Subject: Plunge-freezing robot with dry-gas shield

Hello,

We supply electron microscopy labs and want a plunge-freezing robot of our own. It holds a sample grid in a humid, temperature-controlled chamber, blots it from both sides and shoots it into liquid ethane. A dry-gas shield for the bench round the cold vessels comes with it, because frost picked up there spoils samples. We expect to build 40 a year.

Grids are 3.05 mm across. The chamber must hold 5 to 50 °C near saturation, and a pipette 14 mm thick must reach the grid from left and right with the chamber shut. Blotting must be even over the whole grid, adjustable up to 6 N a side, with at least 12 blots before the papers are changed. Labs stock 55 mm filter papers with a 20 mm hole.

The plunge runs at 2 m/s, with at most 40 mm of room air between the chamber and the ethane vessel's rim. We need 8 ml of ethane, and four 14 mm grid boxes under nitrogen beside it. For the transfer, users want 130 mm free above the vessel. The machine's own moves should take under 30 s a sample.

Bench space is 700 mm wide, 600 mm deep with leads, and 1000 mm high. The robot may weigh 35 kg, so that two people can lift it, and everything together 45 kg. Supply is 230 V, at most 260 W. Many rooms have no compressed air, only dry nitrogen in 4 mm tube, of which we can spare 15 l/min. Opening the chamber must stop all motion, and the shield must come off without tools.

Parts and assembly should stay under 9,000 euros a set, with no more than 10,000 euros for tooling in total.

Regards,
Product management

**Design reasoning**

## What the brief asks of the motion

The grid needs one vertical line: chamber, pipetting height, blotting height, ethane, then the transfer height. Only one part of it is fast. The falling set (piston, rod, tweezers) weighs about 0.14 kg, so at 2 m/s it carries 0.5 × 0.14 × 2² = 0.28 J. The container with its cryogen is taken as 1 kg.

The 40 mm air gap and the 130 mm of hand room contradict each other for a vessel that stands still. That decides the layout.

## Choices along the rod's line

| Question | Taken | Turned down, and why |
|---|---|---|
| Plunge drive | 12 mm bore air cylinder, 125 mm stroke | Gravity: √(2 × 9.81 × 0.105) = 1.4 m/s at the rim. A 2 mm lead screw would need 60,000 rpm. A servo belt would do, but adds motor, drive and encoder to the price |
| Vessel position | Lift of 150 mm | Fixed low: 169 mm of room air. Fixed high: 24 mm of hand room |
| Keeping the grid in ethane on the way down | Cylinder rides on a slow 150 mm carriage | One 275 mm cylinder would end 1031 mm above the bench |
| Even blotting | Swinging arms, bevelled pads | Flat pads would stand 9.1° to the grid, a wedge of 3.05 × tan 9.1° = 0.49 mm |
| Heating and cooling | Two reversible thermoelectric modules | A refrigerant loop needs a separate heater or a reversing valve |

With the lift at 144.5 mm, the cup's rim stands at 280.5 mm and the lower rod bush ends at 305 mm: 24.5 mm of room air, or 12 ms. The grid stops with its edge 8 mm above the cup's floor. Carriage and lift then sink together by 144.5 mm, so it stays immersed.

## Blotting flat on a 3 mm grid

The arms swing 15.1° and the pads are tilted 6° on them. Tilting flat pads by the full 15.1° would close them parallel, but on the thicker tweezer legs above the grid. Instead, only the pad's rim is bevelled, by the missing 9.1°, from 40.6 to 48 mm diameter. That band is 3.7 mm wide for a 3.05 mm grid, and leaves a V above it for tweezers and clips.

A pawl turns each pad one of 16 notches per blot. On the bevel that is π × 44.3 / 16 = 8.7 mm, so each blot meets fresh paper. A link makes the left arm mirror the right.

## What each axis needs and gets

| Axis | Needs | Has |
|---|---|---|
| Carriage | about 5 N to move; at rest it takes the plunge's stop, see the weak spots | 0.09 N m × 2π / 0.002 m × 0.3 = 85 N |
| Lift | about 20 N with container | 85 N, same parts |
| Plunge | 0.28 J / 0.105 m = 2.7 N, plus friction | 113 mm² × 0.4 MPa = 45 N |
| Blot | 2 × 6 N × 61 / 25.5 = 29 N | 50 N |
| Shutter | 45° in 0.1 s | 0.09 N m |

At 30% efficiency the screws can't be driven backward, so neither slow axis needs a brake. The lift's load hangs about 160 mm ahead of its rail: 20 N × 0.16 m = 3.2 N m, against about 36 N m for a 12 mm miniature guide. Each lift arm is 6.35 × 11 mm at its weakest; half of the 10 N container at 141 mm gives 705 / 128 = 5.5 MPa.

A small compressor fills a 0.1 l tank, since many rooms have no air line. One stroke takes 14 cm³, which drops 4 bar to about 3.4. The cylinder's cushions and a rubber buffer under it stop the rod.

## A wet chamber in front, a dry column behind

An aluminium bulkhead divides the tower. In front is the stainless-lined chamber with 15 mm foam at floor, roof and rear, and 20 mm at the sides. Behind are electronics, air parts and the hot heat sink. At 5 °C the foam lets in about 0.13 m² × 0.035 / 0.015 × 17 K = 5 W; mist maker, fan and light add 21 W.

An ultrasonic humidifier hangs under the floor. Part of the cold fan's draught goes down a pipe into it and carries the mist up. Side ports have a 24 mm throat, 15 mm long. At the 21° line to the grid this passes 24 cos 21° − 15 sin 21° = 17 mm.

## Materials and processes at 40 a year

The tooling budget rules out moulds for the large covers. Flat, turned and printed pieces carry the design.

| Pieces | Material | Process and what it asks |
|---|---|---|
| Base plate | mild steel, 9.53 mm | Laser, jig-drilled, zinc. Its 6.7 kg sits low |
| Bulkhead, roof, side frames | aluminium 6061-T6 | Laser; dowel holes reamed together |
| Carriages, cross beam | aluminium 6061-T6 | Milled |
| Rod, liner, humidifier can | stainless steel 304 | Sawn or turned; liner laser-cut, its wall bent |
| Blot arms, clip rings, bushes | acetal | Milled or turned; runs wet without oil |
| Pad discs | ABS | Turned, teeth milled |
| Front and rear shell | ABS V0, 3 mm | Laser, bent hot; single-curved only |
| Fascia, door, cheeks, container | PA12 | Powder printed; takes bows and pockets |
| Ethane cup | brass | Turned |
| Shield | acrylic, mostly 10 mm | Laser, cemented |

Bought: steppers with screws, rails, cylinder, valves, blot actuator, modules, fans, supply, computer, touch screen, stop button, tweezers and papers.

## The shield round the foot

The shield stands free on the bench. Its rear is split round the tower, and the apron has a 40 mm slot open to the rear, so it slides forward past the rod. Hands enter through a 427 × 122 mm opening behind a slit flap. A float meter feeds two gas lids, and a dew-point probe on the apron lies just ahead of the raised bath.

## Leads and hoses

Looms climb the dry column in saddles on both sides of the cooler and mostly cross the bulkhead in grommets. The cylinder's hoses and switch lead have slack for 150 mm of carriage travel, and the lift's switch wires likewise. The plunge valve and the shutter valve are both closed-centre, so neither axis starts to move when current fails.

## Assembly and service

1. Feet, uprights and bulkhead on the base plate, then the lift.
2. Chamber floor, liner and blotting mechanism.
3. The roof, with the carriage axis built on it at the bench.
4. Cylinder from above, rod from below; the bushes are set to the rod, then tightened.
5. Cooler from the rear as one unit, then electronics, looms and covers.
6. Lift ring, humidifier and container, then the shield round the foot.

For service the rear shell comes off and the cooler comes out backward. The humidifier twists out by hand.

## Check against the brief

- **Plunge 2 m/s:** force suffices; speed to be tested.
- **Air gap 40 mm:** met, 24.5 mm.
- **5 to 50 °C near saturation:** to be tested.
- **Pipette 14 mm, both sides:** met on the left, 17 mm. The right port is alike, but there the pipette must also pass a 108 × 56 mm window in the shelf's post, and the hand has 80 mm of height under the shelf; to be tested.
- **Even blotting, 6 N:** geometry and drive suffice; the foam's force is to be tested.
- **12 blots:** met, 16.
- **55 mm papers, 20 mm hole:** met, the clip ring's boss is 19.8 mm.
- **Ethane 8 ml:** met, π × 10² × 30 = 9.4 ml to the rim.
- **Four grid boxes:** met, four seats of 14.5 mm, their tops 13 mm under the bath's rim.
- **130 mm above the vessel:** met, 133 mm on the axis and 151 mm beside the rod. With the carriage right down, the rod's end hangs only 98 mm above the rim. So once the tweezers are off, a pedal press raises the carriage by 35 mm, the first part of its way home: 98 + 35 = 133 mm.
- **30 s of moves:** met by sum: 510 mm on the screws at 25 mm/s take 20 s, pads, plunge and shutter about 3 s, so 23 s without dwell.
- **Bench space:** met, about 630 × 570 × 890 mm, with 100 mm behind the tower for the mains plug and its cord; the door sweeps about 105 mm ahead of the shield while it opens.
- **Mass:** met by estimate, robot 31 kg, all 39 kg.
- **230 V, 260 W:** met by sum, but the draw is to be measured. Cooler 120, compressor 36, mist maker 16, fans and light 8, computer and screen 14 and the rest about 11 make 205 W at 24 V, some 235 W at the inlet if the supply reaches 87%.
- **Dryness on 15 l/min:** to be tested. The meter covers 2 to 20 l/min.
- **Door stops motion:** to be tested. A relay cuts steppers and valves. The shutter has a closed-centre valve like the plunge's, since a bistable one would let a swing that has begun run to its end, 0.1 s at most. How far the vane overruns on its trapped air is to be tested, and so is stopping a plunge under way.
- **Shield off without tools:** met, once the things that stand in it are out and its leads free.
- **Cost:** not costed; quotes for the set and a tooling sum are due before release. Mould-free covers, shared screw-axis parts and the air plunge serve it.

Weak spots I accept, all but the lift's pinching, the clips' gap, the carriage's jerk and the ethane gas, which must be put right before release:

- The shield's sloping front is open for sight and hands, and loses dry gas.
- The rising lift can pinch a hand with up to about 125 N: missed until it is mended. With only the door and the inlet switch there would be nothing to strike in a hurry, so a latching stop button sits above the screen. It lies in series with the door's switch and opens the same relay, which stops lift and carriage together. But it neither keeps a hand out nor frees one. A two-hand relay must let the lift travel only while each hand holds down a button, and on the way down the carriage must stop with it, so that the grid stays immersed. To be worked out are the buttons' places, too far apart for one hand, and a circuit that stops the carriage on that way down, yet leaves it free for pipette, pads and pedal.
- The grid has only 0.3 mm to spare each way on the bevel, so blot height is trimmed on the screen.
- At top blot force, clip rings and tweezers come within about 0.1 mm. A touch would take force off the grid, so the tolerances there are to be added up, and the clips thinned if they can close the gap.
- The cylinder's cushion takes about 0.1 J of the plunge, and the buffer the rest in about 1.3 mm. That jerks the carriage with 2 × 0.18 J / 1.3 mm = 280 N, which goes through the lead screw into the stepper's own bearings; their life is to be tested. Motors of this size are commonly allowed far less along the shaft, so a thrust bearing on the screw must take the jerk.
- Steppers have home switches but no encoders.
- Ethane burns: 8 ml boil off to about 4 l of gas inside the shield, where a warmer with a thermostat stands. Extraction, and a warmer that can't spark there, are to be worked out.
- Doweled frame plates belong together as a set.

Four changes due before release are not in the model yet: the two-hand relay with its buttons, the thrust bearing on the carriage's screw, the extraction for ethane gas, and a warmer that can't spark.

design.py (build123d, millimetres) builds the pieces and their assembly, and ends with product, the parts list, where each made piece names the folder of its shop programs. Its other words: bodies: what moves as one, the first standing still; joins: how the copies of a body hold; joints: a tree, each at 0 in the pose drawn; stops: copies that meet at the end of a range; loops: pins that close a linkage; couples: gears, screws, belts and cables; springs: their two ends; cables: drawn only; order: each copy with the way it comes from, and how far; show: about six seconds of the product at work; along: threaded on before the wire is fixed; beside: lies by the product; bends: pressed aside as the other moves; carries: the load of its use; yearly: how many are made in a year; spec: the ratings, loads, sizes and flows of such a product; drives: what moves each axis; tools: tool points with their payload; unit: two parts of one bought reducer or screw; tolerances: datums, sizes and fits that matter, by piece. Part 1 of 5:

FILE: design.py
"""Plunge-freezing robot for electron microscopy, with its dry-gas shield."""

import math
from collections import namedtuple
from functools import cache

from build123d import *

# The rod's axis is x = y = 0. The rod stands plunged, the lift down, pads and shutter open.

# ---------------------------------------------------------------- sizes
# Stock
PLATE, THIN_PLATE, LIGHT_PLATE, STRIP = 9.53, 6.35, 4.76, 3.04
SHEET, LINER_T, TRAY_T = 1.21, 0.91, 1.9
WALL = 3  # plastic covers
GAP = 0.3  # between covers
DOWEL_GRIP = 0.02  # a dowel's hole is reamed so much under

# Base
BASE_HALF, BASE_FRONT, BASE_REAR, BASE_CORNER = 130, -66, 315, 60
BASE_Z, CHEEK_TOP = 38, 68
BASE_TOP = BASE_Z + PLATE
BASE_PLATE_HALF, BASE_PLATE_FRONT, BASE_PLATE_REAR, BASE_PLATE_CORNER = 122, -62, 309, 54
BASE_PLATE_BREAK = 0.5  # the tower is lifted by this plate's rim and underside
FOOT_D, FOOT_H, FOOT_NECK, FOOT_SEAT, SOLE_T = 88, 28, 24, 16, 2
FOOT_X, FOOT_Y = BASE_HALF - FOOT_D / 2, (-54, 255)  # the front feet stand out
CHEEK_END = BASE_REAR - BASE_CORNER
# y, half width, height of the shoulder, height of the crest
CHEEK_ROWS = [(BASE_FRONT, 126, 59, 66), (-30, 129.5, 58, 66), (15, 130, 56, 66.5), (60, 130, 55, 69),
              (115, 130, 57, 77), (165, 130, 59, 80), (210, 130, 60, 76), (CHEEK_END, 130, 60, 70)]
CHEEK_SCREW = (114, 128, 74.5)  # x, y and the floor of its counterbore
BAY_HALF = 73  # the open bay under the chamber
TRAY_TOP, TRAY_FRONT, TRAY_REAR, DRIP_T = 60, -64.5, 148, 1.52
SPACER_D, SPACER_WALL = 9.525, 2.5
SPACER_H = TRAY_TOP - DRIP_T - BASE_TOP

# Tower
HEIGHT, HALF = 890, 108
INNER = HALF - WALL
FRAME_HALF = INNER - 0.5
POST, POST_FRONT = 31.75, 118
POST_X, POST_Y = INNER - POST / 2, POST_FRONT + POST / 2
WALL_Y = POST_FRONT + POST  # the bulkhead's front face
BACK_Y = WALL_Y + THIN_PLATE
SHELL_FRONT, SHELL_TOP, SHELL_BEND = -28, 886, 4
REAR_Y, REAR_TOP, REAR_CORNER = 312, 881, 50
BULKHEAD_TOP = REAR_TOP - WALL
FRAME_TOP = SHELL_TOP - WALL - LIGHT_PLATE
FRAME_X = 65  # the side frames' inner faces
FRAME_BAR = 43
LUG, LUG_LENGTH, LUG_Y, LUG_Z = 12.7, 22, 136, 363
VENT_W, VENT_H, VENT_PITCH, VENT_WEB = 110, 6, 9, 4
VENT_BANKS = ((190, 8), (690, 8), (790, 8))  # lowest slot, count: one bank for the compressor, two for the cooler's exhaust

# Fascia and door share one bowed plan
FACE_REAR, FACE_CORNER_X, FACE_CORNER_Y, FACE_FRONT = -29, 102, -61, -82
FACE_EDGE, RECESS_Y = 3, -55
DOOR_Z, DOOR_TOP, FASCIA_Z, FASCIA_CROWN = 308.8, 538, 543, 4
SCREEN_W, SCREEN_H, SCREEN_Z = 132, 100, 631
SCREEN_CASE, SCREEN_EARS, SCREEN_EAR_T = (150, 116, 14), (172, 100), 1.5
STOP_Z, STOP_Y, STOP_WALL, STOP_SEAT, STOP_D, STOP_BODY = 745, -81, 4, 32, 16, 30  # the stop button, on a flat in the bow above the screen
# Recesses: width, bottom and top at the floor, then at the nose of the bow
SCREEN_RECESS = ((148, 574, 690), (156, 564, 718))
WINDOW_RECESS = ((140, 342, 516), (150, 327, 525))
WINDOW_W, WINDOW_H, WINDOW_Z = 112, 158, 429
PANE_W, PANE_H, PANE_T, PANE_PLAY = 124, 170, 4, 1
DOOR_BACK_HALF = 86
GASKET_W, GASKET_T, GASKET_LIP, GASKET_OFF = 6, 3.3, 0.8, 2.5
GRIP_X, GRIP_Y, GRIP_H = (-84, -44), (-60, -40), 12  # the finger pocket under the door
HINGE, HINGE_PIN, LEAF_T, DOOR_SWING = (97, -55), 4, 3.42, 194.6  # it folds back as far as the shelf
MAGNET_X, MAGNET_Z, MAGNET_D, MAGNET_T, STRIKE_T, STRIKE_SCREW = -94, (318, 529), 8, 3, 2.66, 12
DOOR_REED_X, DOOR_REED_Z = MAGNET_X + 10, MAGNET_Z[1] + 2  # the door's switch lies in a step of the frame, close by the upper magnet

# Chamber
FLOOR_Z, ROOF_TOP, CHAMBER_FRONT = 308, 539, -14
FLOOR_TOP, ROOF_Z = FLOOR_Z + PLATE, ROOF_TOP - PLATE
FOAM, SIDE_FOAM, LINER_HALF, LINER_BEND = 15, 20, 84, 1
LINER_REAR = WALL_Y - FOAM
INSIDE_Z, INSIDE_TOP = FLOOR_TOP + FOAM + LINER_T, ROOF_Z - FOAM - LINER_T
DOORWAY_T, DOORWAY_W, DOORWAY_Z = 12, 144, (338, 513)  # the sill stands 4.5 above the wet floor
PORT_Y, PORT_Z, PORT_D = 32, 352, 55
PORT_THREAD, PORT_BORE, PORT_NOSE, PORT_FLOOR = 30, 24, 10, 15  # a pipette 16 thick can aim at the grid
PORT_FLOOR_D, PORT_PIN_R, PORT_PIN_DEPTH, MEMBRANE_D, MEMBRANE_SLIT = 44, 19, 2.5, 33, 22
SUPPORT_D, SUPPORT_X, SUPPORT_Y = 15.875, 27, 45
COOLER_Z, COOLER_WINDOW, TEC, TEC_T = 440, 124, 40, 3.8  # the cooler comes out to the rear with its cold fan
SINK_W, SINK_H, SINK_BASE, SINK_EDGE, SINK_FIN, SINK_PITCH = 114, 48, 6, 9, 1.3, 5.2
COLD_LENGTH, HOT_LENGTH, SINK_SCREW_X, HOT_SCREW_Z = 120, 146, 5 * SINK_PITCH, 67.5
COOLER_FOAM, COOLER_FOAM_T, MODULE_FOAM_T = COOLER_WINDOW + 1, 20, 4  # a push fit in the window
COLD_Y = LINER_REAR - LINER_T
FAN, FAN_T, FAN_HOLES = 120, 25, 105
DUCT_IN, DUCT_OUT, DUCT_T, DUCT_RINGS = 114, 130, 20, 4
COOLER_LEAD_X, FAN_LEAD_Z = 59.5, 40  # the cooler's leads pass beside its sinks
PROBE_AT, WIRE_AT = (-52, 48), (42, 95)  # through the roof

# Humidifier
MIST_Y, CAN_D, CAN_WALL, CAN_Z, CAN_TOP = 105, 60.325, 1.6, 139, 294.5
CAN_FLANGE, NECK_D, NECK_H, SEAT_D, SEAT_H, SLEEVE_D = 4, 40, 24, 72, 9, 49
SLEEVE_TOP, BAYONET_Z, BAYONET_TURN, SEAL_Z = 340, 304.5, 60, 316
FILL_D, FILL_AT, FILL_Z = 6, (-14, -17), (CAN_Z - 30, CAN_Z + 40)
CAN_SCREW_ANGLE, CAN_SCREW_Z = -35, (17, 116)  # above the can's foot
PIPE_D, PIPE_WALL, PIPE_Z, SPOUT_D, SPOUT_Z, FUNNEL_TOP = 18, 1.5, 235, 14, 316, 374

# Screw axes: carriage and lift share rail, stepper, nut, motor plate and bearing
# Their frame stands on the screw's axis at the top of the carriage's shelf, +x away from the rail.
TRAVEL, LEAD, SCREW_D, SCREW_LENGTH = 150, 2, 8, 262
RAIL_OFFSET, RAIL_LENGTH, RAIL_W, RAIL_H, RAIL_PITCH = 31.5, 205, 12, 8, 25  # MGN12H
RAIL_SEAT, MOTOR_PLATE = 3.5, 7.94
BLOCK_W, BLOCK_L, BLOCK_H, BLOCK_HOLES, BLOCK_Z = 27, 45.4, 13, (20, 20), 17
SHELF, FLANGE, FLANGE_H = 12.7, 7, 31
FLANGE_X = BLOCK_H - RAIL_OFFSET
NUT_D, NUT_FLANGE, NUT_FLANGE_T, NUT_HOLES = 10.2, 22, 3.5, 16
MOTOR, MOTOR_H, MOTOR_HOLES, MOTOR_PILOT = 42.3, 40, 31, 22  # NEMA 17
BEARING_D, BEARING_W, CUP_D, CUP_FLANGE = 16, 5, 20, 2  # 688
ROD_SCREW_X, CARRIAGE_Z, LIFT_Z = RAIL_OFFSET - FRAME_X, 709, 74.7
LIFT_SCREW_Y = BACK_Y + RAIL_OFFSET
ROD_MOTOR_Z, LIFT_MOTOR_Z = (z + CUP_FLANGE - BEARING_W - 0.5 + SCREW_LENGTH for z in (ROOF_TOP, BASE_TOP))

# Plunge: a 12 bore cylinder with a square rod
PLUNGE, CYLINDER_D, CYLINDER_L, CYLINDER_NOSE, PISTON_SQUARE = 125, 18, 168, 18, 5.5
CYLINDER_COVER, ELBOW_X, SWITCH_Z, SWITCH_L = 22, 15, (17, 125), 22
CYLINDER_SEAT, SEAT_REACH, BUFFER_T = 6, 21, 4  # the shelf is thinned for the cylinder's nut
CYLINDER_Z = CARRIAGE_Z + 0.9 * BUFFER_T  # its shoulder, on the squeezed buffer
CYLINDER_DOWELS = [(-CYLINDER_COVER / 2 - 1.55, y) for y in (-8, 8)]  # they lie against a flat of its cover, and clock it
ROD_D, ROD_WALL, ROD_BORE, PLUG_H, SPIGOT_H = 12.7, 0.9, 13, 8, 10
BUSH_D, BUSH_H, BUSH_FLANGE, BUSH_RIM, BUSH_SCREW_X = 18, 33, 3, 34, 13
BUSH_WAY = BUSH_D + 1  # the bushes are set true to the rod before their screws are tightened
ROD_TOP = CYLINDER_Z - CYLINDER_NOSE - 7 - PLUNGE
ROD_Z = 386.5  # the shoulder over the dovetail
BLOT_DROP, PORT_DROP = 5.5, 38  # the carriage's way down to the middle of the pads' bevel and to the ports; the first is trimmed on the screen
DOVETAIL_W, DOVETAIL_H, DOVETAIL_ANGLE, HEAD_GAP = 7.5, 2.5, 60, 0.1  # the ball presses the head down on both flanks, so far under the shoulder
BALL_D, DIMPLE_D = 1.5, 1.25  # the plunger's ball and its cone in the head
RAMP_D, RAMP_Y, RAMP_DEPTH = 1.587, (1.8, 5.2), 0.7  # a groove at each end leads the ball in
HEAD, HEAD_SLOT, HEAD_PIN_Z, HEAD_GLUE_Z = (9.525, 7.938, 22), (2.4, 8), -18, -14.5
TWEEZERS, GRID_D = 120, 3.05
TIPS_T = 0.3  # over both fine tips, shut on the grid

# Blotting: each arm's frame stands on its pivot, +x outward, +y up
PIVOT_X, PIVOT_Z, PIVOT_D, BLOT_ANGLE = 12.5, 446, 6, 15.1
ARM_T, TAIL, TAIL_W = 12.7, 44, 10
KNEE_PIN, TOE, TOE_T, TOE_PIN = (12.5, -13), (18.5, 25), 5.7, 21.5  # the toe and its pin, from the pad's axis
PAD_D, PAPER_D, PAD_AT, PAD_TILT = 48, 55, (1.8, -40), 6
PAPER_T, PAD_T, DISC_T, HUB_T, HUB_D, BOSS_D = 0.2, 3, 2.5, 7, 33, 19.8
TEETH, TOOTH_GAP, TOOTH_DEPTH, WASHER_GAP = 16, 3.175, 3.5, 0.8
NOTCH_W, NOTCH_DEPTH, NOTCH_R = 2.381, 0.8, 8.5  # the pawl's notches in the hub's back
CLIP_T, CLIP_D, CLIP_LIP, CLIP_RAMP, CLIP_SLIT, STUB_D = 0.6, 25, 0.3, 30, 0.794, 17.2
BEVEL_D, PAD_BEVEL = 40.6, BLOT_ANGLE - PAD_TILT  # the rims close parallel on the grid; above it, a V clears tweezers and clips
BEVEL_SLOPE = math.tan(math.radians(PAD_BEVEL))
PAD_CROWN = round((PAD_D - BEVEL_D) / 2 * BEVEL_SLOPE, 2)  # the face stands so far ahead of its rim; the clip squeezes the foam as much
PAD_STACK = PAPER_T + PAD_T + DISC_T + HUB_T + WASHER_GAP
CRANK, CRANK_W, CRANK_ANGLE, LEVER_T, LEVER_END = 11, 7, 80, 3, (25.5, 20)
LEVER_WEB, LEVER_ROOT = (11, 8), 3  # behind the arm, a web leads the lever's load past its eye to the lower screw
LEVER_Y = ARM_T / 2
LINK_Y, LINK_WASHER = LEVER_Y + LEVER_T + 0.2, 0.5
SPRING_D, SPRING_WIRE, SPRING_LENGTH, SPRING_FREE, SPRING_UP, SPRING_Y = 7.5, 0.6, 18, 36, 24, 11.2
BEAM_FRONT, BEAM_HALF, BEAM_T, BEAM_WALL = 13.2, 50, 12.7, 5
STRAP_Y, STRAP_T = -ARM_T / 2 - 0.5, THIN_PLATE
PULL, PULL_TOP, BLOT_NOSE, BLOT_TRAVEL = 9.525, 513, 17, 12.7  # a captive stepper linear actuator
BLOT_D, BLOT_H, BLOT_TOP, BLOT_SLEEVE, BLOT_HOLES = 36, 26, 40, 14, 44
PULL_X, PULL_Y, PULL_Z = PIVOT_X + LEVER_END[0], LINK_Y + PULL / 2, PIVOT_Z + LEVER_END[1]
SLOT_SLOPE = BLOT_ANGLE / 2  # the lever's slot lies level in mid-swing, so that the pull rod takes little side load
BLOT_STROKE = round(2 * LEVER_END[0] * math.tan(math.radians(SLOT_SLOPE)), 2)  # until the papers lie on the grid
PAWL_T, PAWL_W, PAWL_NOSE, PAWL_TAPER, PAWL_Y, PAWL_KNEE, PAWL_FREE = 0.3, 7, 3, 20, 10.5, 438, 12

# Shutter
SHUTTER_Y, SHUTTER_SWING, SHUTTER_W, SHUTTER_T, SHUTTER_HUB, SHUTTER_H = 32, 45, 19, 4, 14.35, 17
SHAFT_D, BED_H, BED_X, BED_REAR, BED_LEGS = 6.35, 8, (-18, 44), 38.5, ((-12, 22), (35, 4))
SHUTTER_Z = INSIDE_Z + BED_H + 2 * GAP
SHAFT_Z, SHAFT_TOP = INSIDE_Z + 2, ROOF_TOP - 4
VANE_D, VANE_H, VANE_HOLES, VANE_TOP = 29, 18, 22, 30

# Lift and cryogen set
LIFT_ARM_X, LIFT_ARM_Z, LIFT_ARM_H, LIFT_APRON_Y, LIFT_APRON_Z = 58, 62, 11, 141, (74, 112)
RING_D, RING_SEAT, RING_BORE, RING_H, RING_FLOOR = 140, 118, 96, 9, 3
RING_Z = LIFT_ARM_Z + LIFT_ARM_H
KEY_W, KEY_DEPTH = 7.938, 4  # two notches in the ring take the holder's lugs: it seats only with its ears left and right
HOLDER_Z, HOLDER_H, HOLDER_WALL, EAR_X, EAR_W, EAR_Z = RING_Z + RING_FLOOR, 52, 4, 100, 64, (32, 50)
HOLDER_BORE, HOLDER_KNEE, RIB_W = RING_D - 12, 19, 12
MAT_D, MAT_T, JACKET_H = 108, 10, 25
BATH_D, BATH_H, BATH_WALL, BATH_FLOOR = 102, 39, 5, 10
COLLAR_D, COLLAR_H, CUP_OUT, CUP_IN, CUP_H = 44, 31, 24, 20, 32
BATH_Z = HOLDER_Z + HOLDER_WALL + MAT_T
SPIDER_AT, SPIDER_D, SPIDER_ARM, LEG_D, LEG_H, LEG_SEAT = (-180, -90), 30, 10, 8, 26, 5
LEGS = [0, 90, 180, 270]
LEG_R = (COLLAR_D + LEG_D) / 2 + 0.3  # the legs centre the spider on the collar
SENSED_R, SENSED_ANGLES = 46, (10, 190)  # magnets off the middle of the reed, either way round

# Electrics and air behind the bulkhead
PSU_X, PSU_Z, PSU = -27.5, 680, (115, 30, 215)
PILLAR_L, PILLAR_X, PILLAR_Z = 50, (-92, 37), (558, 850)
BOARD_X, BOARD_Z, BOARD_W, BOARD_H, BOARD_T, STANDOFF_H = -27.5, 668, 130, 190, 1.6, 10
BOARD_HOLES = [(x, y) for x in (-60, 60) for y in (-90, 0, 90)]
PC_Z, PC = 806, (100, 25, 70)
MANIFOLD_X, MANIFOLD_Z, TANK_Z, COMPRESSOR_Y = 74, 610, 750, 238
PANEL_HALF, PANEL_TOP, PANEL_FOOT, INLET_AT, JACK_AT, USB_AT = 55, 160, 26, (22, 110), (-26, 95), (-26, 122)
EARTH_AT, TAG_T, LOCK_T = (62, 280), 0.8, 0.5
PANEL_Y = REAR_Y - WALL - STRIP
WIRE_WAYS = ((-38, 556), (8, 556), (-30, 820), (52, 668))  # x, z in the bulkhead
GROMMET_D = 20
TRUNK_X, SADDLE_Z, SADDLE_FOOT = 84, (390, 490), 17  # the looms pass the cooler on both sides
BAFFLE_T, LOOM_ROWS = 20, ((BACK_Y, 162.6), (169.6, 174.4))
PSU_SCREWS, WASHER_T = [(PSU_X + x, WALL_Y, PSU_Z + z) for x in (-25, 25) for z in (-75, 75)], 0.8
VALVE_PORTS = ((-17, 21), (-17, 29), (-8, 33), (-8, 25))
# Plugs on the control board: place from its middle, and poles
PLUGS = {"Supply": (-46, -82, 2), "Cooler": (-24, -82, 2), "Compressor": (-4, -82, 2), "Humidifier": (12, -82, 2),
         "Hot fan": (28, -82, 2), "Cold fan": (44, -82, 2), "Valves": (-56, -36, 5), "Light": (-56, -14, 2), "Door": (-56, 10, 2),
         "Pedal": (-56, 21, 2), "Container": (-56, 32, 2), "Pressure": (-56, 44, 3), "Lift motor": (56, -52, 4), "Lift home": (56, -32, 3),
         "Climate": (56, -14, 4), "Blot motor": (56, 14, 4), "Blot home": (56, 29, 3), "Rod home": (56, 42, 3), "Rod motor": (56, 56, 4),
         "Shutter switches": (-20, 84, 3), "Computer": (0, 84, 4), "Plunge switches": (20, 84, 3)}

# Shield
ACRYLIC, APRON_T, SHELF_T, FILM = 10, 5, 8, 0.5
SHIELD_X, SHIELD_FRONT, SHIELD_REAR, SHIELD_H, SHIELD_LOW = (-292, 316), -157, 242, 290, 190
DECK_FRONT, DECK_X, APRON_HALF, APRON_REAR, APRON_SLOT = -32, HALF + 2, 140, 70, 40
FLAP_X, FLAP_Z, FLAP_LAP, FLAP_STRIPS, FLAP_TAPE = (-205, 238), (2, 130), 8, 6, 4
SHELF_X, SHELF_Y, SHELF_Z, SHELF_POST_X = (125, 312), (4, 160), 370, (142, 304)
LID_D, LID_H, LID_RIM, LID_HOLE = 90, 7, 9, 70
LID_AT = ((-187, 43, SHIELD_H), (215, 85, SHELF_Z + SHELF_T))
DEW_AT, DEW_D = (-18, -62), 10  # ahead of the raised bath, and 8 above it
HATCH_AT, HATCH_D = (222, 75), 130
METER, METER_Z, METER_H, METER_PORTS, TEE_REACH = 25, 294, 126, (10, 107), 68
FLASK_AT, FLASK_D, FLASK_H = (-179, 140), 94, 148
WARMER_AT, WARMER = (222, 92), (100, 185, 70)
PEDAL_AT, ADAPTER_AT = (180, -85), (240, 280)

# ---------------------------------------------------------------- modelling helpers
UP, DOWN, LEFT, RIGHT, FRONT, REAR = (Vector(v) for v in ((0, 0, 1), (0, 0, -1), (-1, 0, 0), (1, 0, 0), (0, -1, 0), (0, 1, 0)))
CUT, LOW = Mode.SUBTRACT, (Align.CENTER, Align.CENTER, Align.MIN)
Bent = namedtuple("Bent", "path t radius width")  # bent sheet: its middle line in x, y, and its width along z


def span(half):
    return (-half, half)


def grid(xs, ys, zs):
    return [(x, y, z) for x in xs for y in ys for z in zs]


def polar(radius, degrees):
    return (radius * math.cos(math.radians(degrees)), radius * math.sin(math.radians(degrees)))


def block(x, y, z, mode=Mode.ADD):
    """A box between the limits x, y and z."""
    with Locations((min(x), min(y), min(z))):
        Box(*(max(v) - min(v) for v in (x, y, z)), align=Align.MIN, mode=mode)


def barrel(d, at, way, length, mode=Mode.ADD):
    """A cylinder that starts at a point and runs along a way."""
    with Locations(Plane(origin=at, z_dir=way)):
        Cylinder(d / 2, length, align=LOW, mode=mode)


def outline(*corners):
    """A flat face through corners (x, y) or (x, y, radius)."""
    with BuildSketch() as sketch:
        Polygon(*[c[:2] for c in corners], align=None)
        for x, y, radius in (c for c in corners if len(c) > 2):
            fillet(sketch.vertices().sort_by_distance((x, y, 0))[0], radius)
    return sketch.sketch


def panel(x, y, radius=0):
    """A rectangle between the limits x and y."""
    return outline(*[c + (radius,) * bool(radius) for c in ((x[0], y[0]), (x[1], y[0]), (x[1], y[1]), (x[0], y[1]))])


def raise_up(face, z0, z1, mode=Mode.ADD):
    extrude(Pos(0, 0, z0) * face, amount=z1 - z0, dir=UP, mode=mode)


def pierce(t, *rounds):
    """Round openings (x, y, d) through a flat piece."""
    for x, y, d in rounds:
        barrel(d, (x, y, 0), UP, t, CUT)


def chamfered(profile):
    """The (radius, z) corners of a turned profile of (diameter, z) or (diameter, z, chamfer)."""
    points, corners = [Vector(p[0] / 2, p[1]) for p in profile], []
    for k, (p, given) in enumerate(zip(points, profile)):
        beside = (points[k - 1], points[(k + 1) % len(points)])
        corners += [p + (q - p).normalized() * given[2] for q in beside] if len(given) > 2 else [p]
    return [(round(c.X, 4), round(c.Y, 4)) for c in corners]


def spin(profile, mode=Mode.ADD):
    revolve(Plane.XZ * outline(*chamfered(profile)), Axis.Z, mode=mode)


def cut_groove(groove, d):
    """A turned groove (floor, z, z) in a diameter."""
    floor, low, high = groove
    spin([(floor, low), (d + 1, low), (d + 1, high), (floor, high)], CUT)


def bent_section(sheet):
    """The section of a bent sheet, with its inner and outer radii."""
    path = [Vector(p) for p in sheet.path]
    ways = [(b - a).normalized() for a, b in zip(path, path[1:])]
    sides = []
    for side in (1, -1):
        corners = []
        for p, a, b in zip(path, ways[:1] + ways, ways + ways[-1:]):
            q = p + UP.cross(a + b) * (side * sheet.t / 2 / (1 + a.dot(b)))
            turn = a.cross(b).Z * side
            corners.append((q.X, q.Y) + ((sheet.radius + sheet.t * (turn < 0),) if abs(turn) > 1e-6 else ()))
        sides.append(corners)
    return outline(*sides[0], *sides[1][::-1])


def facing_front(y):
    """Place of a flat piece drawn in x and z, its thickness from y toward the front."""
    return Plane.XZ.offset(-y).location


def facing_right(x):
    """Place of a flat piece drawn in y and z, its thickness from x toward the right."""
    return Plane.YZ.offset(x).location


def aimed(at, way):
    return Plane(origin=at, z_dir=way).location


def point(place, *at):
    return tuple((place * Pos(*at)).position)


def heading(place, way):
    return (place * Pos(way)).position - place.position


# ---------------------------------------------------------------- where each copy stands
ROD_AXIS = Pos(ROD_SCREW_X, 0, CARRIAGE_Z)
LIFT_AXIS = Pos(0, LIFT_SCREW_Y, LIFT_Z) * Rot(0, 0, 90)
AXES = (ROD_AXIS, LIFT_AXIS)
MOTORS = (Pos(ROD_SCREW_X, 0, ROD_MOTOR_Z), Pos(0, LIFT_SCREW_Y, LIFT_MOTOR_Z) * Rot(0, 0, 90))
RAILS = [axis * Pos(-RAIL_OFFSET, 0, BLOCK_Z + side * TRAVEL / 2) for axis, side in zip(AXES, (-1, 1))]
CUPS = (Pos(ROD_SCREW_X, 0, ROOF_TOP), Pos(0, LIFT_SCREW_Y, BASE_TOP))
ARMS = [Plane((side * PIVOT_X, 0, PIVOT_Z), x_dir=(side, 0, 0), z_dir=(0, -side, 0)).location for side in (1, -1)]
PAD_IN_ARM = Plane((*PAD_AT, 0), x_dir=UP, z_dir=(*polar(1, PAD_TILT), 0)).location
PADS = [arm * PAD_IN_ARM for arm in ARMS]
CRANK_UP, CRANK_DOWN = polar(CRANK, CRANK_ANGLE + BLOT_ANGLE / 2), polar(CRANK, BLOT_ANGLE / 2 - CRANK_ANGLE)
LINK_RIGHT = (PIVOT_X + CRANK_UP[0], PIVOT_Z + CRANK_UP[1])
LINK_LEFT = (-PIVOT_X - CRANK_DOWN[0], PIVOT_Z + CRANK_DOWN[1])
LINK_LENGTH = math.dist(LINK_LEFT, LINK_RIGHT)
LINK_SLOPE = math.degrees(math.atan2(LINK_RIGHT[1] - LINK_LEFT[1], LINK_RIGHT[0] - LINK_LEFT[0]))
BEAM_REAR = SUPPORT_Y + SUPPORT_D / 2 + BEAM_WALL
SHUTTER = Pos(0, SHUTTER_Y, SHUTTER_Z) * Rot(0, 0, SHUTTER_SWING)
SHAFT_PIN_Z = SHAFT_TOP - 5
TWEEZER_SETS = (Pos(0, 0, ROD_Z - HEAD_GAP), Plane((WARMER_AT[0] - 9, WARMER_AT[1] + 68, WARMER[2] - 1 + HEAD[0] / 2), x_dir=UP, z_dir=REAR).location)
PEN = Plane((WARMER_AT[0] + 4, WARMER_AT[1] + 74, WARMER[2] + 5), x_dir=UP, z_dir=REAR).location
BOARD_TRAY_Y = BACK_Y + PILLAR_L
BOARD = Plane((BOARD_X, BOARD_TRAY_Y + STANDOFF_H, BOARD_Z), x_dir=LEFT, z_dir=REAR).location
PANE_Y = RECESS_Y + WALL
SCREEN_EAR_Y = PANE_Y + SCREEN_CASE[2] - SCREEN_EAR_T
DOORWAY_Y = CHAMBER_FRONT - DOORWAY_T
METER_X = SHELF_X[1] + METER / 2
TRAY_SCREWS = grid(span(45), (-45, 60), [TRAY_TOP])
PILLARS = grid(PILLAR_X, [BACK_Y], PILLAR_Z)
RAIL_HOLES = [RAIL_PITCH * (k - 3.5) for k in range(8)]
HOME_Y = 18.5
EDGE_Z = (FLOOR_Z + PLATE / 2, ROOF_Z + PLATE / 2)
FRAME_MID = FRAME_X + PLATE / 2
FRAME_DOWELS = {"Floor plate": grid(span(70), [BACK_Y], EDGE_Z[:1]), "Roof plate": grid(span(25), [BACK_Y], EDGE_Z[1:]),
                "Side frame": grid(span(FRAME_MID), [BACK_Y], [800])}
ARM_PINS = [((0, TAIL, -5), UP), ((*KNEE_PIN, -5), UP), (point(PAD_IN_ARM, 0, TOE_PIN, PAD_STACK - TOE_T + 0.3), heading(PAD_IN_ARM, UP))]
AIR_PIPE = Pos(0, MIST_Y, CAN_Z) * Rot(0, 0, CAN_SCREW_ANGLE)
SPRING_AT = (-SPRING_LENGTH / 2, SPRING_Y, PIVOT_Z + SPRING_UP)
STRIKES = [Pos(MAGNET_X, 0, z) * facing_front(DOORWAY_Y) * Rot(0, 0, turn) for z, turn in zip(MAGNET_Z, (180, 0))]

AT = {
    "Base plate": [Pos(0, 0, BASE_Z)],
    "Foot": [Pos(p) for p in grid(span(FOOT_X), FOOT_Y, [0])],
    "Sole": [Pos(p) for p in grid(span(FOOT_X), FOOT_Y, [0])],
    "Right cheek": [Pos(0, 0, BASE_Z)],
    "Left cheek": [Pos(0, 0, BASE_Z)],
    "Rear skirt": [Pos(0, 0, BASE_Z)],
    "Upright": [Pos(x, POST_Y, BASE_TOP) for x in span(POST_X)],
    "Bulkhead": [facing_front(BACK_Y)],
    "Splash plate": [facing_front(WALL_Y)],
    "Drip tray": [facing_right(-BAY_HALF)],
    "Tray spacer": [Pos(x, y, BASE_TOP) for x, y, _ in TRAY_SCREWS],
    "Shell lug": [Pos(x, WALL_Y, LUG_Z) for x in span(INNER - LUG / 2)],
    "Side frame": [facing_right(x) for x in (-FRAME_X - PLATE, FRAME_X)],
    "Top plate": [Pos(0, 0, FRAME_TOP)],
    "Frame dowel": [aimed(seat, FRONT) for seats in FRAME_DOWELS.values() for seat in seats],
    # screw axes: the rod's first, then the lift's
    "Rail": RAILS,
    "Rail block": [axis * Pos(-RAIL_OFFSET, 0, BLOCK_Z) for axis in AXES],
    "Home switch": [axis * Pos(-RAIL_OFFSET, HOME_Y, BLOCK_Z) for axis in AXES],
    "Motor plate": [motor * Pos(0, 0, -MOTOR_PLATE) for motor in MOTORS],
    "Stepper": MOTORS,
    "Lead screw": MOTORS,
    "Lead nut": AXES,
    "Bearing cup": CUPS,
    "Bearing outer": [cup * Pos(0, 0, CUP_FLANGE - BEARING_W) for cup in CUPS],
    "Bearing inner": [cup * Pos(0, 0, CUP_FLANGE - BEARING_W) for cup in CUPS],
    "Rod carriage": [ROD_AXIS],
    "Lift carriage": [LIFT_AXIS],
    # lift
    "Lift arm": [facing_right(x) for x in (-LIFT_ARM_X - THIN_PLATE, LIFT_ARM_X)],
    "Lift apron": [facing_front(LIFT_APRON_Y)],
    "Lift ring": [Pos(0, 0, RING_Z)],
    "Reed switch": [Plane((LIFT_ARM_X, 0, LIFT_ARM_Z + LIFT_ARM_H / 2), x_dir=REAR, z_dir=LEFT).location,
                    Pos(DOOR_REED_X, CHAMBER_FRONT - DOORWAY_T / 2, DOOR_REED_Z) * Rot(0, 0, 180)],
    "Holder": [Pos(0, 0, HOLDER_Z)],
    "Holder magnet": [Pos(*polar(SENSED_R, angle), HOLDER_Z) for angle in SENSED_ANGLES],
    "Holder mat": [Pos(0, 0, HOLDER_Z + HOLDER_WALL)],
    "Bath jacket": [Pos(0, 0, HOLDER_Z + HOLDER_KNEE) * Rot(0, 0, 90 * k) for k in range(4)],
    "Nitrogen bath": [Pos(0, 0, BATH_Z)],
    "Cup collar": [Pos(0, 0, BATH_Z + BATH_FLOOR)],
    "Ethane cup": [Pos(0, 0, BATH_Z + BATH_FLOOR + 4)],
    "Spider": [Pos(*SPIDER_AT, LEG_H)],
    "Spider leg": [Pos(*SPIDER_AT) * Pos(*polar(LEG_R, angle)) for angle in LEGS],
    # chamber
    "Floor plate": [Pos(0, 0, FLOOR_Z)],
    "Roof plate": [Pos(0, 0, ROOF_Z)],
    "Rod bush": [Pos(0, 0, FLOOR_Z), Pos(0, 0, ROOF_TOP) * Rot(180, 0, 0)],
    "Floor foam": [Pos(0, 0, FLOOR_TOP)],
    "Roof foam": [Pos(0, 0, ROOF_Z - FOAM)],
    "Side foam": [facing_right(x) for x in (-LINER_HALF - SIDE_FOAM, LINER_HALF)],
    "Rear foam": [facing_front(WALL_Y)],
    "Liner floor": [Pos(0, 0, INSIDE_Z - LINER_T)],
    "Liner wall": [Pos(0, 0, INSIDE_Z)],
    "Liner roof": [Pos(0, 0, INSIDE_TOP)],
    "Door frame": [facing_front(CHAMBER_FRONT)],
    "Support post": [Pos(x, SUPPORT_Y, FLOOR_TOP) for x in span(SUPPORT_X)],
    "Side port": [aimed((side * (LINER_HALF - PORT_NOSE), PORT_Y, PORT_Z), RIGHT * side) for side in (-1, 1)],
    "Port nut": [aimed((side * (LINER_HALF - LINER_T), PORT_Y, PORT_Z), LEFT * side) for side in (-1, 1)],
    "Port membrane": [aimed((side * (LINER_HALF - PORT_NOSE + PORT_FLOOR), PORT_Y, PORT_Z), RIGHT * side) for side in (-1, 1)],
    "Cold sink": [Pos(0, COLD_Y, COOLER_Z) * Rot(0, 0, 180)],
    "Hot sink": [Pos(0, BACK_Y, COOLER_Z)],
    "Cold block": [Pos(0, COLD_Y, COOLER_Z)],
    "Module foam": [Pos(0, 0, COOLER_Z) * facing_front(BACK_Y)],
    "Cooler foam": [Pos(0, 0, COOLER_Z) * facing_front(BACK_Y - MODULE_FOAM_T)],
    "Cut-out": [Pos(-TEC / 2, COLD_Y + 4, COOLER_Z), Pos(SINK_W / 2 + 3.5, BACK_Y + 14, COOLER_Z + 10.5)],
    "Peltier module": [aimed((0, BACK_Y, COOLER_Z + z), FRONT) for z in span(TEC / 2 + 0.1)],
    "Fan": [aimed((0, COLD_Y - SINK_H, COOLER_Z), FRONT), aimed((0, BACK_Y + SINK_H, COOLER_Z), REAR)],
    "Air baffle": [Pos(0, 0, LIFT_MOTOR_Z)],
    "Duct ring": [aimed((0, BACK_Y + SINK_H + FAN_T + k * DUCT_T, COOLER_Z), REAR) for k in range(DUCT_RINGS)],
    "Chamber light": [Pos(0, 64, INSIDE_TOP)],
    "Climate probe": [Pos(*PROBE_AT, ROOF_TOP)],
    # humidifier
    "Humidifier seat": [Pos(0, MIST_Y, FLOOR_Z)],
    "Droplet cover": [Pos(0, MIST_Y, SLEEVE_TOP)],
    "Humidifier can": [Pos(0, MIST_Y, CAN_Z)],
    "Humidifier base": [Pos(0, MIST_Y, CAN_Z)],
    "Humidifier neck": [Pos(0, MIST_Y, CAN_TOP)],
    "Bayonet pin": [aimed((side * (NECK_D / 2 - 3), MIST_Y, BAYONET_Z), RIGHT * side) for side in (-1, 1)],
    "Neck seal": [Pos(0, MIST_Y, SEAL_Z)],
    "Mist maker": [Pos(0, MIST_Y, CAN_Z + SPIGOT_H)],
    "Mist plug": [Pos(0, MIST_Y, CAN_Z + SPIGOT_H)],
    "Fill tube": [Pos(FILL_AT[0], MIST_Y + FILL_AT[1], FILL_Z[0])],
    "Fill plug": [Pos(FILL_AT[0], MIST_Y + FILL_AT[1], FILL_Z[0])],
    "Air pipe": [AIR_PIPE],
    # rod
    "Cylinder dowel": [Pos(x, y, CARRIAGE_Z - CYLINDER_SEAT) for x, y in CYLINDER_DOWELS],
    "Buffer": [Pos(0, 0, CARRIAGE_Z)],
    "Plunge cylinder": [Pos(0, 0, CYLINDER_Z)],
    "Cylinder nut": [aimed((0, 0, CARRIAGE_Z - CYLINDER_SEAT), DOWN)],
    "Plunge piston": [Pos(0, 0, ROD_TOP)],
    "Piston nut": [Pos(0, 0, ROD_TOP)],
    "Rod coupling": [Pos(0, 0, ROD_TOP - PLUG_H)],
    "Rod tube": [Pos(0, 0, ROD_Z + PLUG_H)],
    "Rod tip": [Pos(0, 0, ROD_Z)],
    "Ball plunger": [Pos(0, 0, ROD_Z - DOVETAIL_H)],
    "Tweezer head": TWEEZER_SETS,
    "Tweezers": TWEEZER_SETS,
    "Slide clamp": TWEEZER_SETS,
    "Head pin": [at * aimed((-4, 0, HEAD_PIN_Z), RIGHT) for at in TWEEZER_SETS],
    "Grid": [TWEEZER_SETS[0] * aimed((-0.05, 0, -TWEEZERS - 0.8), RIGHT)],
    # blotting: the right side first
    "Cross beam": [Pos(0, 0, PIVOT_Z)],
    "Pivot post": [aimed((x, STRAP_Y, PIVOT_Z), REAR) for x in (PIVOT_X, -PIVOT_X)],
    "Front strap": [Pos(0, 0, PIVOT_Z) * facing_front(STRAP_Y)],
    "Steady washer": [aimed((0, STRAP_Y - STRAP_T, PIVOT_Z), FRONT)],
    "Blot arm": ARMS,
    "Arm toe": [arm * Pos(0, 0, -ARM_T / 2) for arm in ARMS],
    "Arm pin": [arm * aimed(at, way) for arm in ARMS for at, way in ARM_PINS],
    "Blot lever": [ARMS[0] * Pos(0, 0, -LEVER_Y)],
    "Crank plate": [ARMS[1] * Pos(0, 0, LEVER_Y)],
    "Mirror link": [Pos(LINK_LEFT[0], 0, LINK_LEFT[1]) * facing_front(LINK_Y + LEVER_T) * Rot(0, 0, LINK_SLOPE)],
    "Link washer": [aimed((x, LEVER_Y + LEVER_T, z), FRONT) for x, z in (LINK_RIGHT, LINK_LEFT)],
    "Blot spring": [aimed(SPRING_AT, RIGHT)],
    "Pad disc": [pad * Rot(0, 0, 180 / TEETH) for pad in PADS],
    "Pad foam": [pad * Pos(0, 0, PAPER_T) for pad in PADS],
    "Blot paper": PADS,
    "Clip ring": PADS,
    "Friction ring": [pad * Pos(0, 0, PAD_STACK - WASHER_GAP / 2) for pad in PADS],
    "Index pawl": [Plane((side * BEAM_HALF, PAWL_Y + side * PAWL_W / 2, PIVOT_Z), x_dir=(side, 0, 0), z_dir=(0, -side, 0)).location
                   for side in (1, -1)],
    "Blot motor": [Pos(PULL_X, PULL_Y, ROOF_TOP)],
    "Blot spindle": [Pos(PULL_X, PULL_Y, PULL_TOP)],
    "Lock nut": [Pos(PULL_X, PULL_Y, PULL_TOP)],
    "Pull rod": [Pos(PULL_X, PULL_Y, PULL_Z)],
    # shutter
    "Shutter bed": [Pos(0, 0, INSIDE_Z)],
    "Shutter": [SHUTTER],
    "Shutter shaft": [Pos(0, SHUTTER_Y, SHAFT_Z)],
    "Shaft pin": [aimed((-3, SHUTTER_Y, SHAFT_PIN_Z), RIGHT)],
    "Vane actuator": [Pos(0, SHUTTER_Y, ROOF_TOP)],
    "Vane rotor": [Pos(0, SHUTTER_Y, ROOF_TOP)],
    # covers and door
    "Front shell": [facing_front(POST_FRONT - 1)],
    "Rear shell": [Pos(0, 0, CHEEK_TOP)],
    "Rear cap": [Pos(0, 0, BULKHEAD_TOP)],
    "Fascia": [Pos(0, 0, FASCIA_Z)],
    "Touch screen": [Pos(0, PANE_Y, SCREEN_Z)],
    "Stop button": [aimed((0, STOP_Y, STOP_Z), FRONT)],
    "Stop nut": [aimed((0, STOP_Y + STOP_WALL, STOP_Z), REAR)],
    "Door": [Pos(0, 0, DOOR_Z)],
    "Door back": [facing_front(FACE_REAR)],
    "Door gasket": [facing_front(FACE_REAR + GASKET_T)],
    "Pane": [Pos(0, PANE_Y, WINDOW_Z)],
    "Hinge leaf": [Pos(*HINGE, z) for z in (FLOOR_Z - LEAF_T, ROOF_TOP)],
    "Hinge pin": [Pos(*HINGE, z) for z in (FLOOR_Z - LEAF_T, ROOF_TOP + LEAF_T - 14)],
    "Hinge washer": [Pos(*HINGE, FLOOR_Z)],
    "Strike": STRIKES,
    "Door magnet": [strike * Pos(0, 0, STRIKE_T) for strike in STRIKES],
    # electrics and air
    "Power supply": [Pos(PSU_X, BACK_Y, PSU_Z)],
    "Supply washer": [aimed(p, FRONT) for p in PSU_SCREWS],
    "Tray pillar": [aimed(p, REAR) for p in PILLARS],
    "Board tray": [facing_front(BOARD_TRAY_Y + TRAY_T)],
    "Standoff": [BOARD * Pos(x, y, -STANDOFF_H) for x, y in BOARD_HOLES],
    "Control board": [BOARD],
    "Computer": [Pos(BOARD_X, BOARD_TRAY_Y + TRAY_T, PC_Z)],
    "Valve block": [Pos(MANIFOLD_X, BACK_Y, MANIFOLD_Z)],
    "Air tank": [Pos(MANIFOLD_X, BACK_Y, TANK_Z)],
    "Compressor": [Pos(0, COMPRESSOR_Y, BASE_TOP)],
    "Connector panel": [facing_right(-PANEL_HALF)],
    "Mains inlet": [Pos(INLET_AT[0], PANEL_Y + STRIP, INLET_AT[1])],
    "Pedal jack": [aimed((JACK_AT[0], PANEL_Y + STRIP, JACK_AT[1]), REAR)],
    "USB socket": [aimed((USB_AT[0], PANEL_Y + STRIP, USB_AT[1]), REAR)],
    "Earth tag": [Pos(*EARTH_AT, BASE_TOP)],
    "Lock washer": [Pos(*EARTH_AT, BASE_TOP + TAG_T)],
    "Grommet": [aimed((x, BACK_Y, z), REAR) for x, z in WIRE_WAYS],
    "Cable saddle": [Pos(side * TRUNK_X, BACK_Y, z) * Rot(0, 90 - 90 * side, 0) for side in (-1, 1) for z in SADDLE_Z],
    "Roof grommet": [Pos(*WIRE_AT, ROOF_TOP)],
    "Tray grommet": [Pos(0, MIST_Y, TRAY_TOP)],
    # shield and bench
    "Shield side": [facing_right(x) for x in (SHIELD_X[0], SHIELD_X[1] - ACRYLIC)],
    "Shield front": [facing_front(SHIELD_FRONT + ACRYLIC)],
    "Shield rear left": [facing_front(SHIELD_REAR)],
    "Shield rear right": [facing_front(SHIELD_REAR)],
    "Left deck": [Pos(0, 0, SHIELD_H - ACRYLIC)],
    "Right deck": [Pos(0, 0, SHIELD_H - ACRYLIC)],
    "Deck apron": [Pos(0, 0, SHIELD_H)],
    "Shelf post": [facing_right(x) for x in SHELF_POST_X],
    "Shelf": [Pos(0, 0, SHELF_Z)],
    "Front flap": [facing_front(SHIELD_FRONT)],
    "Front tape": [Pos(sum(SHIELD_X) / 2, SHIELD_FRONT + ACRYLIC / 2, SHIELD_LOW)],
    "Slope tape": [Plane((x, (SHIELD_FRONT + DECK_FRONT) / 2, (SHIELD_LOW + SHIELD_H) / 2), x_dir=RIGHT,
                         z_dir=(0, SHIELD_LOW - SHIELD_H, DECK_FRONT - SHIELD_FRONT)).location
                   for x in (SHIELD_X[0] + ACRYLIC / 2, SHIELD_X[1] - ACRYLIC / 2)],
    "Corner tape": [facing_front(SHIELD_FRONT) * Pos(x, SHIELD_LOW / 2) for x in (SHIELD_X[0] + ACRYLIC / 2, SHIELD_X[1] - ACRYLIC / 2)],
    "Flap tape": [facing_front(SHIELD_FRONT - FILM) * Pos(sum(FLAP_X) / 2, FLAP_Z[1] - FLAP_TAPE / 2)],
    "Gas lid": [Pos(at) for at in LID_AT],
    "Elbow": [Pos(at) * Pos(0, 0, LID_H - 2.5) * Rot(0, 0, turn) for at, turn in zip(LID_AT, (0, 30))],
    "Flowmeter": [Pos(METER_X, 0, METER_Z)],
    "Flowmeter knob": [Pos(METER_X, 0, METER_Z)],
    "Meter fitting": [aimed((METER_X, METER, METER_Z + z), REAR) for z in METER_PORTS],
    "Gas tee": [Pos(METER_X, METER, METER_Z + METER_PORTS[1])],
    "Dew probe": [aimed((*DEW_AT, SHIELD_H + APRON_T / 2), RIGHT)],
    "Flask": [Pos(*FLASK_AT)],
    "Flask lid": [Pos(*FLASK_AT)],
    "Warmer": [Pos(*WARMER_AT)],
    "Warmer plate": [Pos(*WARMER_AT)],
    "Box pen": [PEN],
    "Box pen tip": [PEN],
    "Warmer adapter": [Pos(*ADAPTER_AT)],
    "Pedal": [Pos(*PEDAL_AT)],
}


# ---------------------------------------------------------------- screws and their holes, most of them
# A fixing: the screw, where its heads bear, the way it goes in, what it passes (piece, thickness),
# what it screws into, and that piece's thickness if the thread goes through.
# Threads in metal on the drives, the rod, the shutter and the compressor are set with threadlocker.
Fixing = namedtuple("Fixing", "screw seats way through into wall", defaults=[None])
Bore = namedtuple("Bore", "at way d depth kind through sink pitch together", defaults=[True, None, None, False])
PITCH = {2: 0.4, 3: 0.5, 4: 0.7, 5: 0.8, 6: 1, 8: 1.25}
CLEARANCE = {2: 2.4, 2.9: 3.4, 3: 3.4, 4: 4.5, 4.2: 4.8, 5: 5.5, 6: 6.6, 8: 9}
PILOT = {2.9: 2.2, 4.2: 3.2}
CHEEK_BOSSES, SKIRT_BOSSES = ((92, 12), (92, 90), (114, 200)), ((-80, 290), (80, 290))
FASCIA_LUG_Z, FASCIA_LUG_T, FASCIA_LUG_Y = (554, 845), 5, -3
SCREEN_SCREWS = grid(span(SCREEN_EARS[0] / 2 - 5), [SCREEN_EAR_Y + SCREEN_EAR_T], [SCREEN_Z + z for z in span(42)])

DOOR_SCREWS = grid(span(30), [FACE_REAR], (DOOR_Z + 8, DOOR_TOP - 8))
COMPRESSOR_FEET, EAR_T = (48, 19), 3


def axis_fixings(k, name, wall_piece, wall_t):
    """The screws of one screw axis."""
    axis, motor, rail, carriage = AXES[k], MOTORS[k], RAILS[k], name.capitalize() + " carriage"
    inward = heading(axis, LEFT)
    home = 1 - 2 * k
    return {
        **{name + words: Fixing("ISO4762 M3x8", [point(rail, RAIL_SEAT, 0, z * home) for z in places], inward, [("Rail", RAIL_SEAT)], wall_piece,
                                wall_t)
           for words, places in ((" rail", RAIL_HOLES[:-2]), (" rail end", RAIL_HOLES[-2:]))},
        name + " home": Fixing("ISO7380 M3x12", [point(AT["Home switch"][k], 7, 0, -7)], inward, [("Home switch", 7)], wall_piece, wall_t),
        name + " block": Fixing("ISO4762 M3x10",
                                [point(axis, *p) for p in grid([FLANGE_X + FLANGE], span(BLOCK_HOLES[0] / 2),
                                                               [BLOCK_Z + z for z in span(BLOCK_HOLES[1] / 2)])], inward, [(carriage, FLANGE)],
                                "Rail block"),
        name + " motor plate": Fixing("ISO10642 M4x20", [point(motor, -RAIL_OFFSET - wall_t, y, -MOTOR_PLATE / 2) for y in span(8)], -inward,
                                      [(wall_piece, wall_t)], "Motor plate"),
        name + " motor": Fixing("ISO4762 M3x12", [point(motor, *p) for p in grid(span(MOTOR_HOLES / 2), span(MOTOR_HOLES / 2), [-MOTOR_PLATE])], UP,
                                [("Motor plate", MOTOR_PLATE)], "Stepper"),
        name + " nut": Fixing("ISO4762 M3x10", [point(axis, 0, y, NUT_FLANGE_T) for y in span(NUT_HOLES / 2)], DOWN, [("Lead nut", NUT_FLANGE_T)],
                              carriage, SHELF),
    }


FIXINGS = {
    # base and frame
    "feet": Fixing("ISO4762 M6x30", grid(span(FOOT_X), FOOT_Y, [FOOT_SEAT]), UP, [("Foot", BASE_Z - FOOT_SEAT)], "Base plate", PLATE),
    "cheeks": Fixing("TAPPING 4.2x19", [(side * x, y, BASE_Z) for side in (-1, 1) for x, y in CHEEK_BOSSES], UP, [("Base plate", PLATE)],
                     "Right cheek"),
    "cheek tops": Fixing("ISO4762 M3x35", grid(span(CHEEK_SCREW[0]), CHEEK_SCREW[1:2], CHEEK_SCREW[2:]), DOWN,
                         [("Right cheek", CHEEK_SCREW[2] - BASE_TOP)], "Base plate", PLATE),
    "skirt": Fixing("TAPPING 4.2x19", [(x, y, BASE_Z) for x, y in SKIRT_BOSSES], UP, [("Base plate", PLATE)], "Rear skirt"),
    "uprights": Fixing("ISO4762 M8x25", grid(span(POST_X), [POST_Y], [BASE_Z]), UP, [("Base plate", PLATE)], "Upright"),
    "bulkhead": Fixing("ISO4762 M5x20", grid(span(POST_X), [BACK_Y], (90, 180, 270)), FRONT, [("Bulkhead", THIN_PLATE)], "Upright"),
    "lugs": Fixing("ISO7380 M4x12", grid(span(INNER - LUG / 2), [BACK_Y], [LUG_Z]), FRONT, [("Bulkhead", THIN_PLATE)], "Shell lug"),
    "splash plate": Fixing("ISO7380 M4x8", grid(span(42), [WALL_Y - SHEET], (130, 280)), REAR, [("Splash plate", SHEET)], "Bulkhead", THIN_PLATE),
    "drip tray": Fixing("ISO7380 M4x20", TRAY_SCREWS, DOWN, [("Drip tray", DRIP_T), ("Tray spacer", SPACER_H)], "Base plate", PLATE),
    "floor on uprights": Fixing("ISO10642 M5x20", grid(span(POST_X), [POST_Y], [FLOOR_TOP]), DOWN, [("Floor plate", PLATE)], "Upright"),
    "floor": Fixing("ISO10642 M4x20", grid(span(48), [BACK_Y], EDGE_Z[:1]), FRONT, [("Bulkhead", THIN_PLATE)], "Floor plate"),
    "roof": Fixing("ISO10642 M4x20", grid((-92, -50, 50, 92), [BACK_Y], EDGE_Z[1:]), FRONT, [("Bulkhead", THIN_PLATE)], "Roof plate"),
    "frames on roof": Fixing("ISO10642 M4x20", grid(span(FRAME_MID), (20, 120), [ROOF_Z]), UP, [("Roof plate", PLATE)], "Side frame"),
    "frames": Fixing("ISO10642 M4x20", grid(span(FRAME_MID), [BACK_Y], (575, 835)), FRONT, [("Bulkhead", THIN_PLATE)], "Side frame"),
    "top plate": Fixing("ISO10642 M4x20", grid(span(FRAME_MID), (10, 95), [FRAME_TOP + LIGHT_PLATE]), DOWN, [("Top plate", LIGHT_PLATE)],
                        "Side frame"),
    **axis_fixings(0, "rod", "Side frame", PLATE),
    **axis_fixings(1, "lift", "Bulkhead", THIN_PLATE),
    # lift
    **{f"lift arm {k}": Fixing("ISO4762 M5x16", grid([side * (LIFT_ARM_X + THIN_PLATE)], [LIFT_SCREW_Y + y for y in (-11, 6)], [LIFT_Z - SHELF / 2]),
                               LEFT * side, [("Lift arm", THIN_PLATE)], "Lift carriage")
       for k, side in ((1, -1), (2, 1))},
    "lift apron": Fixing("ISO7380 M3x8", grid(span(LIFT_ARM_X + THIN_PLATE / 2), [LIFT_APRON_Y - SHEET], (82, 101)), REAR, [("Lift apron", SHEET)],
                         "Lift arm"),
    "lift ring": Fixing("ISO10642 M3x16", grid(span(LIFT_ARM_X + THIN_PLATE / 2), span(21), [RING_Z + RING_H]), DOWN, [("Lift ring", RING_H)],
                        "Lift arm", LIFT_ARM_H),
    "container switch": Fixing("ISO7380 M3x12", [point(AT["Reed switch"][0], 7, 0, 6)], RIGHT, [("Reed switch", 6)], "Lift arm", THIN_PLATE),
    # chamber
    "humidifier seat": Fixing("ISO10642 M3x16", [(x, MIST_Y + y, FLOOR_Z - SEAT_H) for x, y in (polar(30.5, a) for a in (90, 210, 330))], UP,
                              [("Humidifier seat", SEAT_H)], "Floor plate", PLATE),
    "air pipe": Fixing("TAPPING 2.9x9.5", [point(AIR_PIPE, CAN_D / 2, 0, z) for z in CAN_SCREW_Z], heading(AIR_PIPE, LEFT), [(None, CAN_WALL)],
                       "Air pipe"),  # set in silicone
    "floor bush": Fixing("ISO7380 M3x8", grid(span(BUSH_SCREW_X), [0], [FLOOR_Z - BUSH_FLANGE]), UP, [(None, BUSH_FLANGE)], "Floor plate", PLATE),
    "roof bush": Fixing("ISO7380 M3x8", grid(span(BUSH_SCREW_X), [0], [ROOF_TOP + BUSH_FLANGE]), DOWN, [(None, BUSH_FLANGE)], "Roof plate", PLATE),
    "bed": Fixing("TAPPING 4.2x19", [(x, y, FLOOR_Z) for x, y in BED_LEGS], UP, [("Floor plate", PLATE)], "Shutter bed"),
    "post feet": Fixing("ISO4762 M5x20", grid(span(SUPPORT_X), [SUPPORT_Y], [FLOOR_Z]), UP, [("Floor plate", PLATE)], "Support post"),
    "post heads": Fixing("ISO10642 M5x20", grid(span(SUPPORT_X), [SUPPORT_Y], [ROOF_TOP]), DOWN, [("Roof plate", PLATE)], "Support post"),
    "hot sink": Fixing("ISO7380 M4x12", grid(span(SINK_SCREW_X), [BACK_Y + SINK_BASE], [COOLER_Z + z for z in span(HOT_SCREW_Z)]), FRONT,
                       [("Hot sink", SINK_BASE)], "Bulkhead", THIN_PLATE),
    "cold sink": Fixing("ISO4762 M4x35", grid(span(SINK_SCREW_X), [COLD_Y - SINK_BASE], [COOLER_Z + z for z in span(TEC / 2)]), REAR,
                        [("Cold sink", SINK_BASE), (None, BACK_Y - COLD_Y)], "Hot sink", SINK_BASE),
    **{name.lower() + " fan": Fixing("ISO4762 M4x35", [point(at, *p) for p in grid(span(FAN_HOLES / 2), span(FAN_HOLES / 2), [FAN_T])],
                                     heading(at, DOWN), [("Fan", FAN_T)], name + " sink")
       for name, at in zip(("Cold", "Hot"), AT["Fan"])},
    "door frame": Fixing("ISO10642 M4x20", grid(span(48), [DOORWAY_Y], EDGE_Z[:1]) + grid((-56, 56), [DOORWAY_Y], EDGE_Z[1:]), REAR,
                         [("Door frame", DOORWAY_T)], ("Floor plate", "Roof plate")),
    "strikes": Fixing("ISO10642 M3x10", [point(at, 0, -STRIKE_SCREW, STRIKE_T) for at in STRIKES], REAR, [("Strike", STRIKE_T)], "Door frame",
                      DOORWAY_T),
    "door switch": Fixing("ISO7380 M3x12", [point(AT["Reed switch"][1], 7, 0, 6)], DOWN, [("Reed switch", 6)], "Door frame"),
    "vane": Fixing("ISO4762 M3x25", grid(span(VANE_HOLES / 2), [SHUTTER_Y], [ROOF_TOP + VANE_H]), DOWN, [("Vane actuator", VANE_H)], "Roof plate",
                   PLATE),
    "shutter": Fixing("ISO4762 M3x10", [point(SHUTTER, 0, -SHUTTER_HUB / 2, 11)], heading(SHUTTER, REAR), [(None, (SHUTTER_HUB - SHAFT_D) / 2)],
                      "Shutter shaft", SHAFT_D),
    # blotting
    "beam": Fixing("ISO7380 M4x12", grid(span(SUPPORT_X), [BEAM_REAR], [PIVOT_Z]), FRONT, [(None, BEAM_WALL)], "Support post"),
    "strap": Fixing("ISO7380 M4x12", grid(span(PIVOT_X), [STRAP_Y - STRAP_T], [PIVOT_Z]), REAR, [("Front strap", STRAP_T)], "Pivot post"),
    "steady": Fixing("ISO7380 M5x6", [(0, STRAP_Y - STRAP_T - 1, PIVOT_Z)], REAR, [(None, 1)], "Front strap", STRAP_T),
    "pawls right": Fixing("ISO4762 M2x5", grid([BEAM_HALF + PAWL_T], [PAWL_Y], [PIVOT_Z + z for z in span(2.7)]), LEFT, [("Index pawl", PAWL_T)],
                          "Cross beam"),
    "pawls left": Fixing("ISO4762 M2x5", grid([-BEAM_HALF - PAWL_T], [PAWL_Y], [PIVOT_Z + z for z in span(2.7)]), RIGHT, [("Index pawl", PAWL_T)],
                         "Cross beam"),
    "lever": Fixing("ISO7380 M3x12", [point(ARMS[0], *CRANK_DOWN, -LEVER_Y - LEVER_T)], FRONT, [("Blot lever", LEVER_T)], "Blot arm", ARM_T),
    "crank plate": Fixing("ISO7380 M3x12", [point(ARMS[1], *CRANK_UP, LEVER_Y + LEVER_T)], FRONT, [("Crank plate", LEVER_T)], "Blot arm", ARM_T),
    "link right": Fixing("SHOULDER3.4 M3x10", [(LINK_RIGHT[0], LEVER_Y + LEVER_T, LINK_RIGHT[1])], FRONT, [("Blot lever", LEVER_T)], "Blot arm",
                         ARM_T),
    "link left": Fixing("SHOULDER3.4 M3x10", [(LINK_LEFT[0], LEVER_Y + LEVER_T, LINK_LEFT[1])], FRONT, [("Crank plate", LEVER_T)], "Blot arm", ARM_T),
    "blot motor": Fixing("ISO4762 M3x10", grid([PULL_X], [PULL_Y + y for y in span(BLOT_HOLES / 2)], [ROOF_TOP + EAR_T]), DOWN,
                         [("Blot motor", EAR_T)], "Roof plate", PLATE),
    "pull rod": Fixing("SHOULDER3.4 M3x8", [(PULL_X, LINK_Y, PULL_Z)], REAR, [], "Pull rod", PULL),
    **{"axle " + name: Fixing("SHOULDER10 M3x6", [point(pad, 0, 0, PAD_STACK)], heading(pad, UP), [], "Blot arm", 11) for name,
       pad in zip(("right", "left"), PADS)},
    # covers and door
    "lower hinge": Fixing("ISO7380 M4x12", grid([HINGE[0] - 3.5], (-7, 12), [FLOOR_Z - LEAF_T]), UP, [("Hinge leaf", LEAF_T)], "Floor plate", PLATE),
    "upper hinge": Fixing("ISO7380 M4x12", grid([HINGE[0] - 3.5], (-7, 12), [ROOF_TOP + LEAF_T]), DOWN, [("Hinge leaf", LEAF_T)], "Roof plate",
                          PLATE),
    "door back": Fixing("TAPPING 2.9x9.5", DOOR_SCREWS, FRONT, [("Door back", WALL)], "Door"),
    "screen": Fixing("TAPPING 2.9x9.5", SCREEN_SCREWS, FRONT, [("Touch screen", SCREEN_EAR_T)], "Fascia"),
    **{f"fascia {k}": Fixing("ISO7380 M4x12", grid([side * (FRAME_X + PLATE + FASCIA_LUG_T)], [FASCIA_LUG_Y], FASCIA_LUG_Z), LEFT * side,
                             [("Fascia", FASCIA_LUG_T)], "Side frame", PLATE)
       for k, side in ((1, -1), (2, 1))},
    "front shell": Fixing("ISO7380 M4x8", grid(span(45), (10, 95), [SHELL_TOP]), DOWN, [("Front shell", WALL)], "Top plate", LIGHT_PLATE),
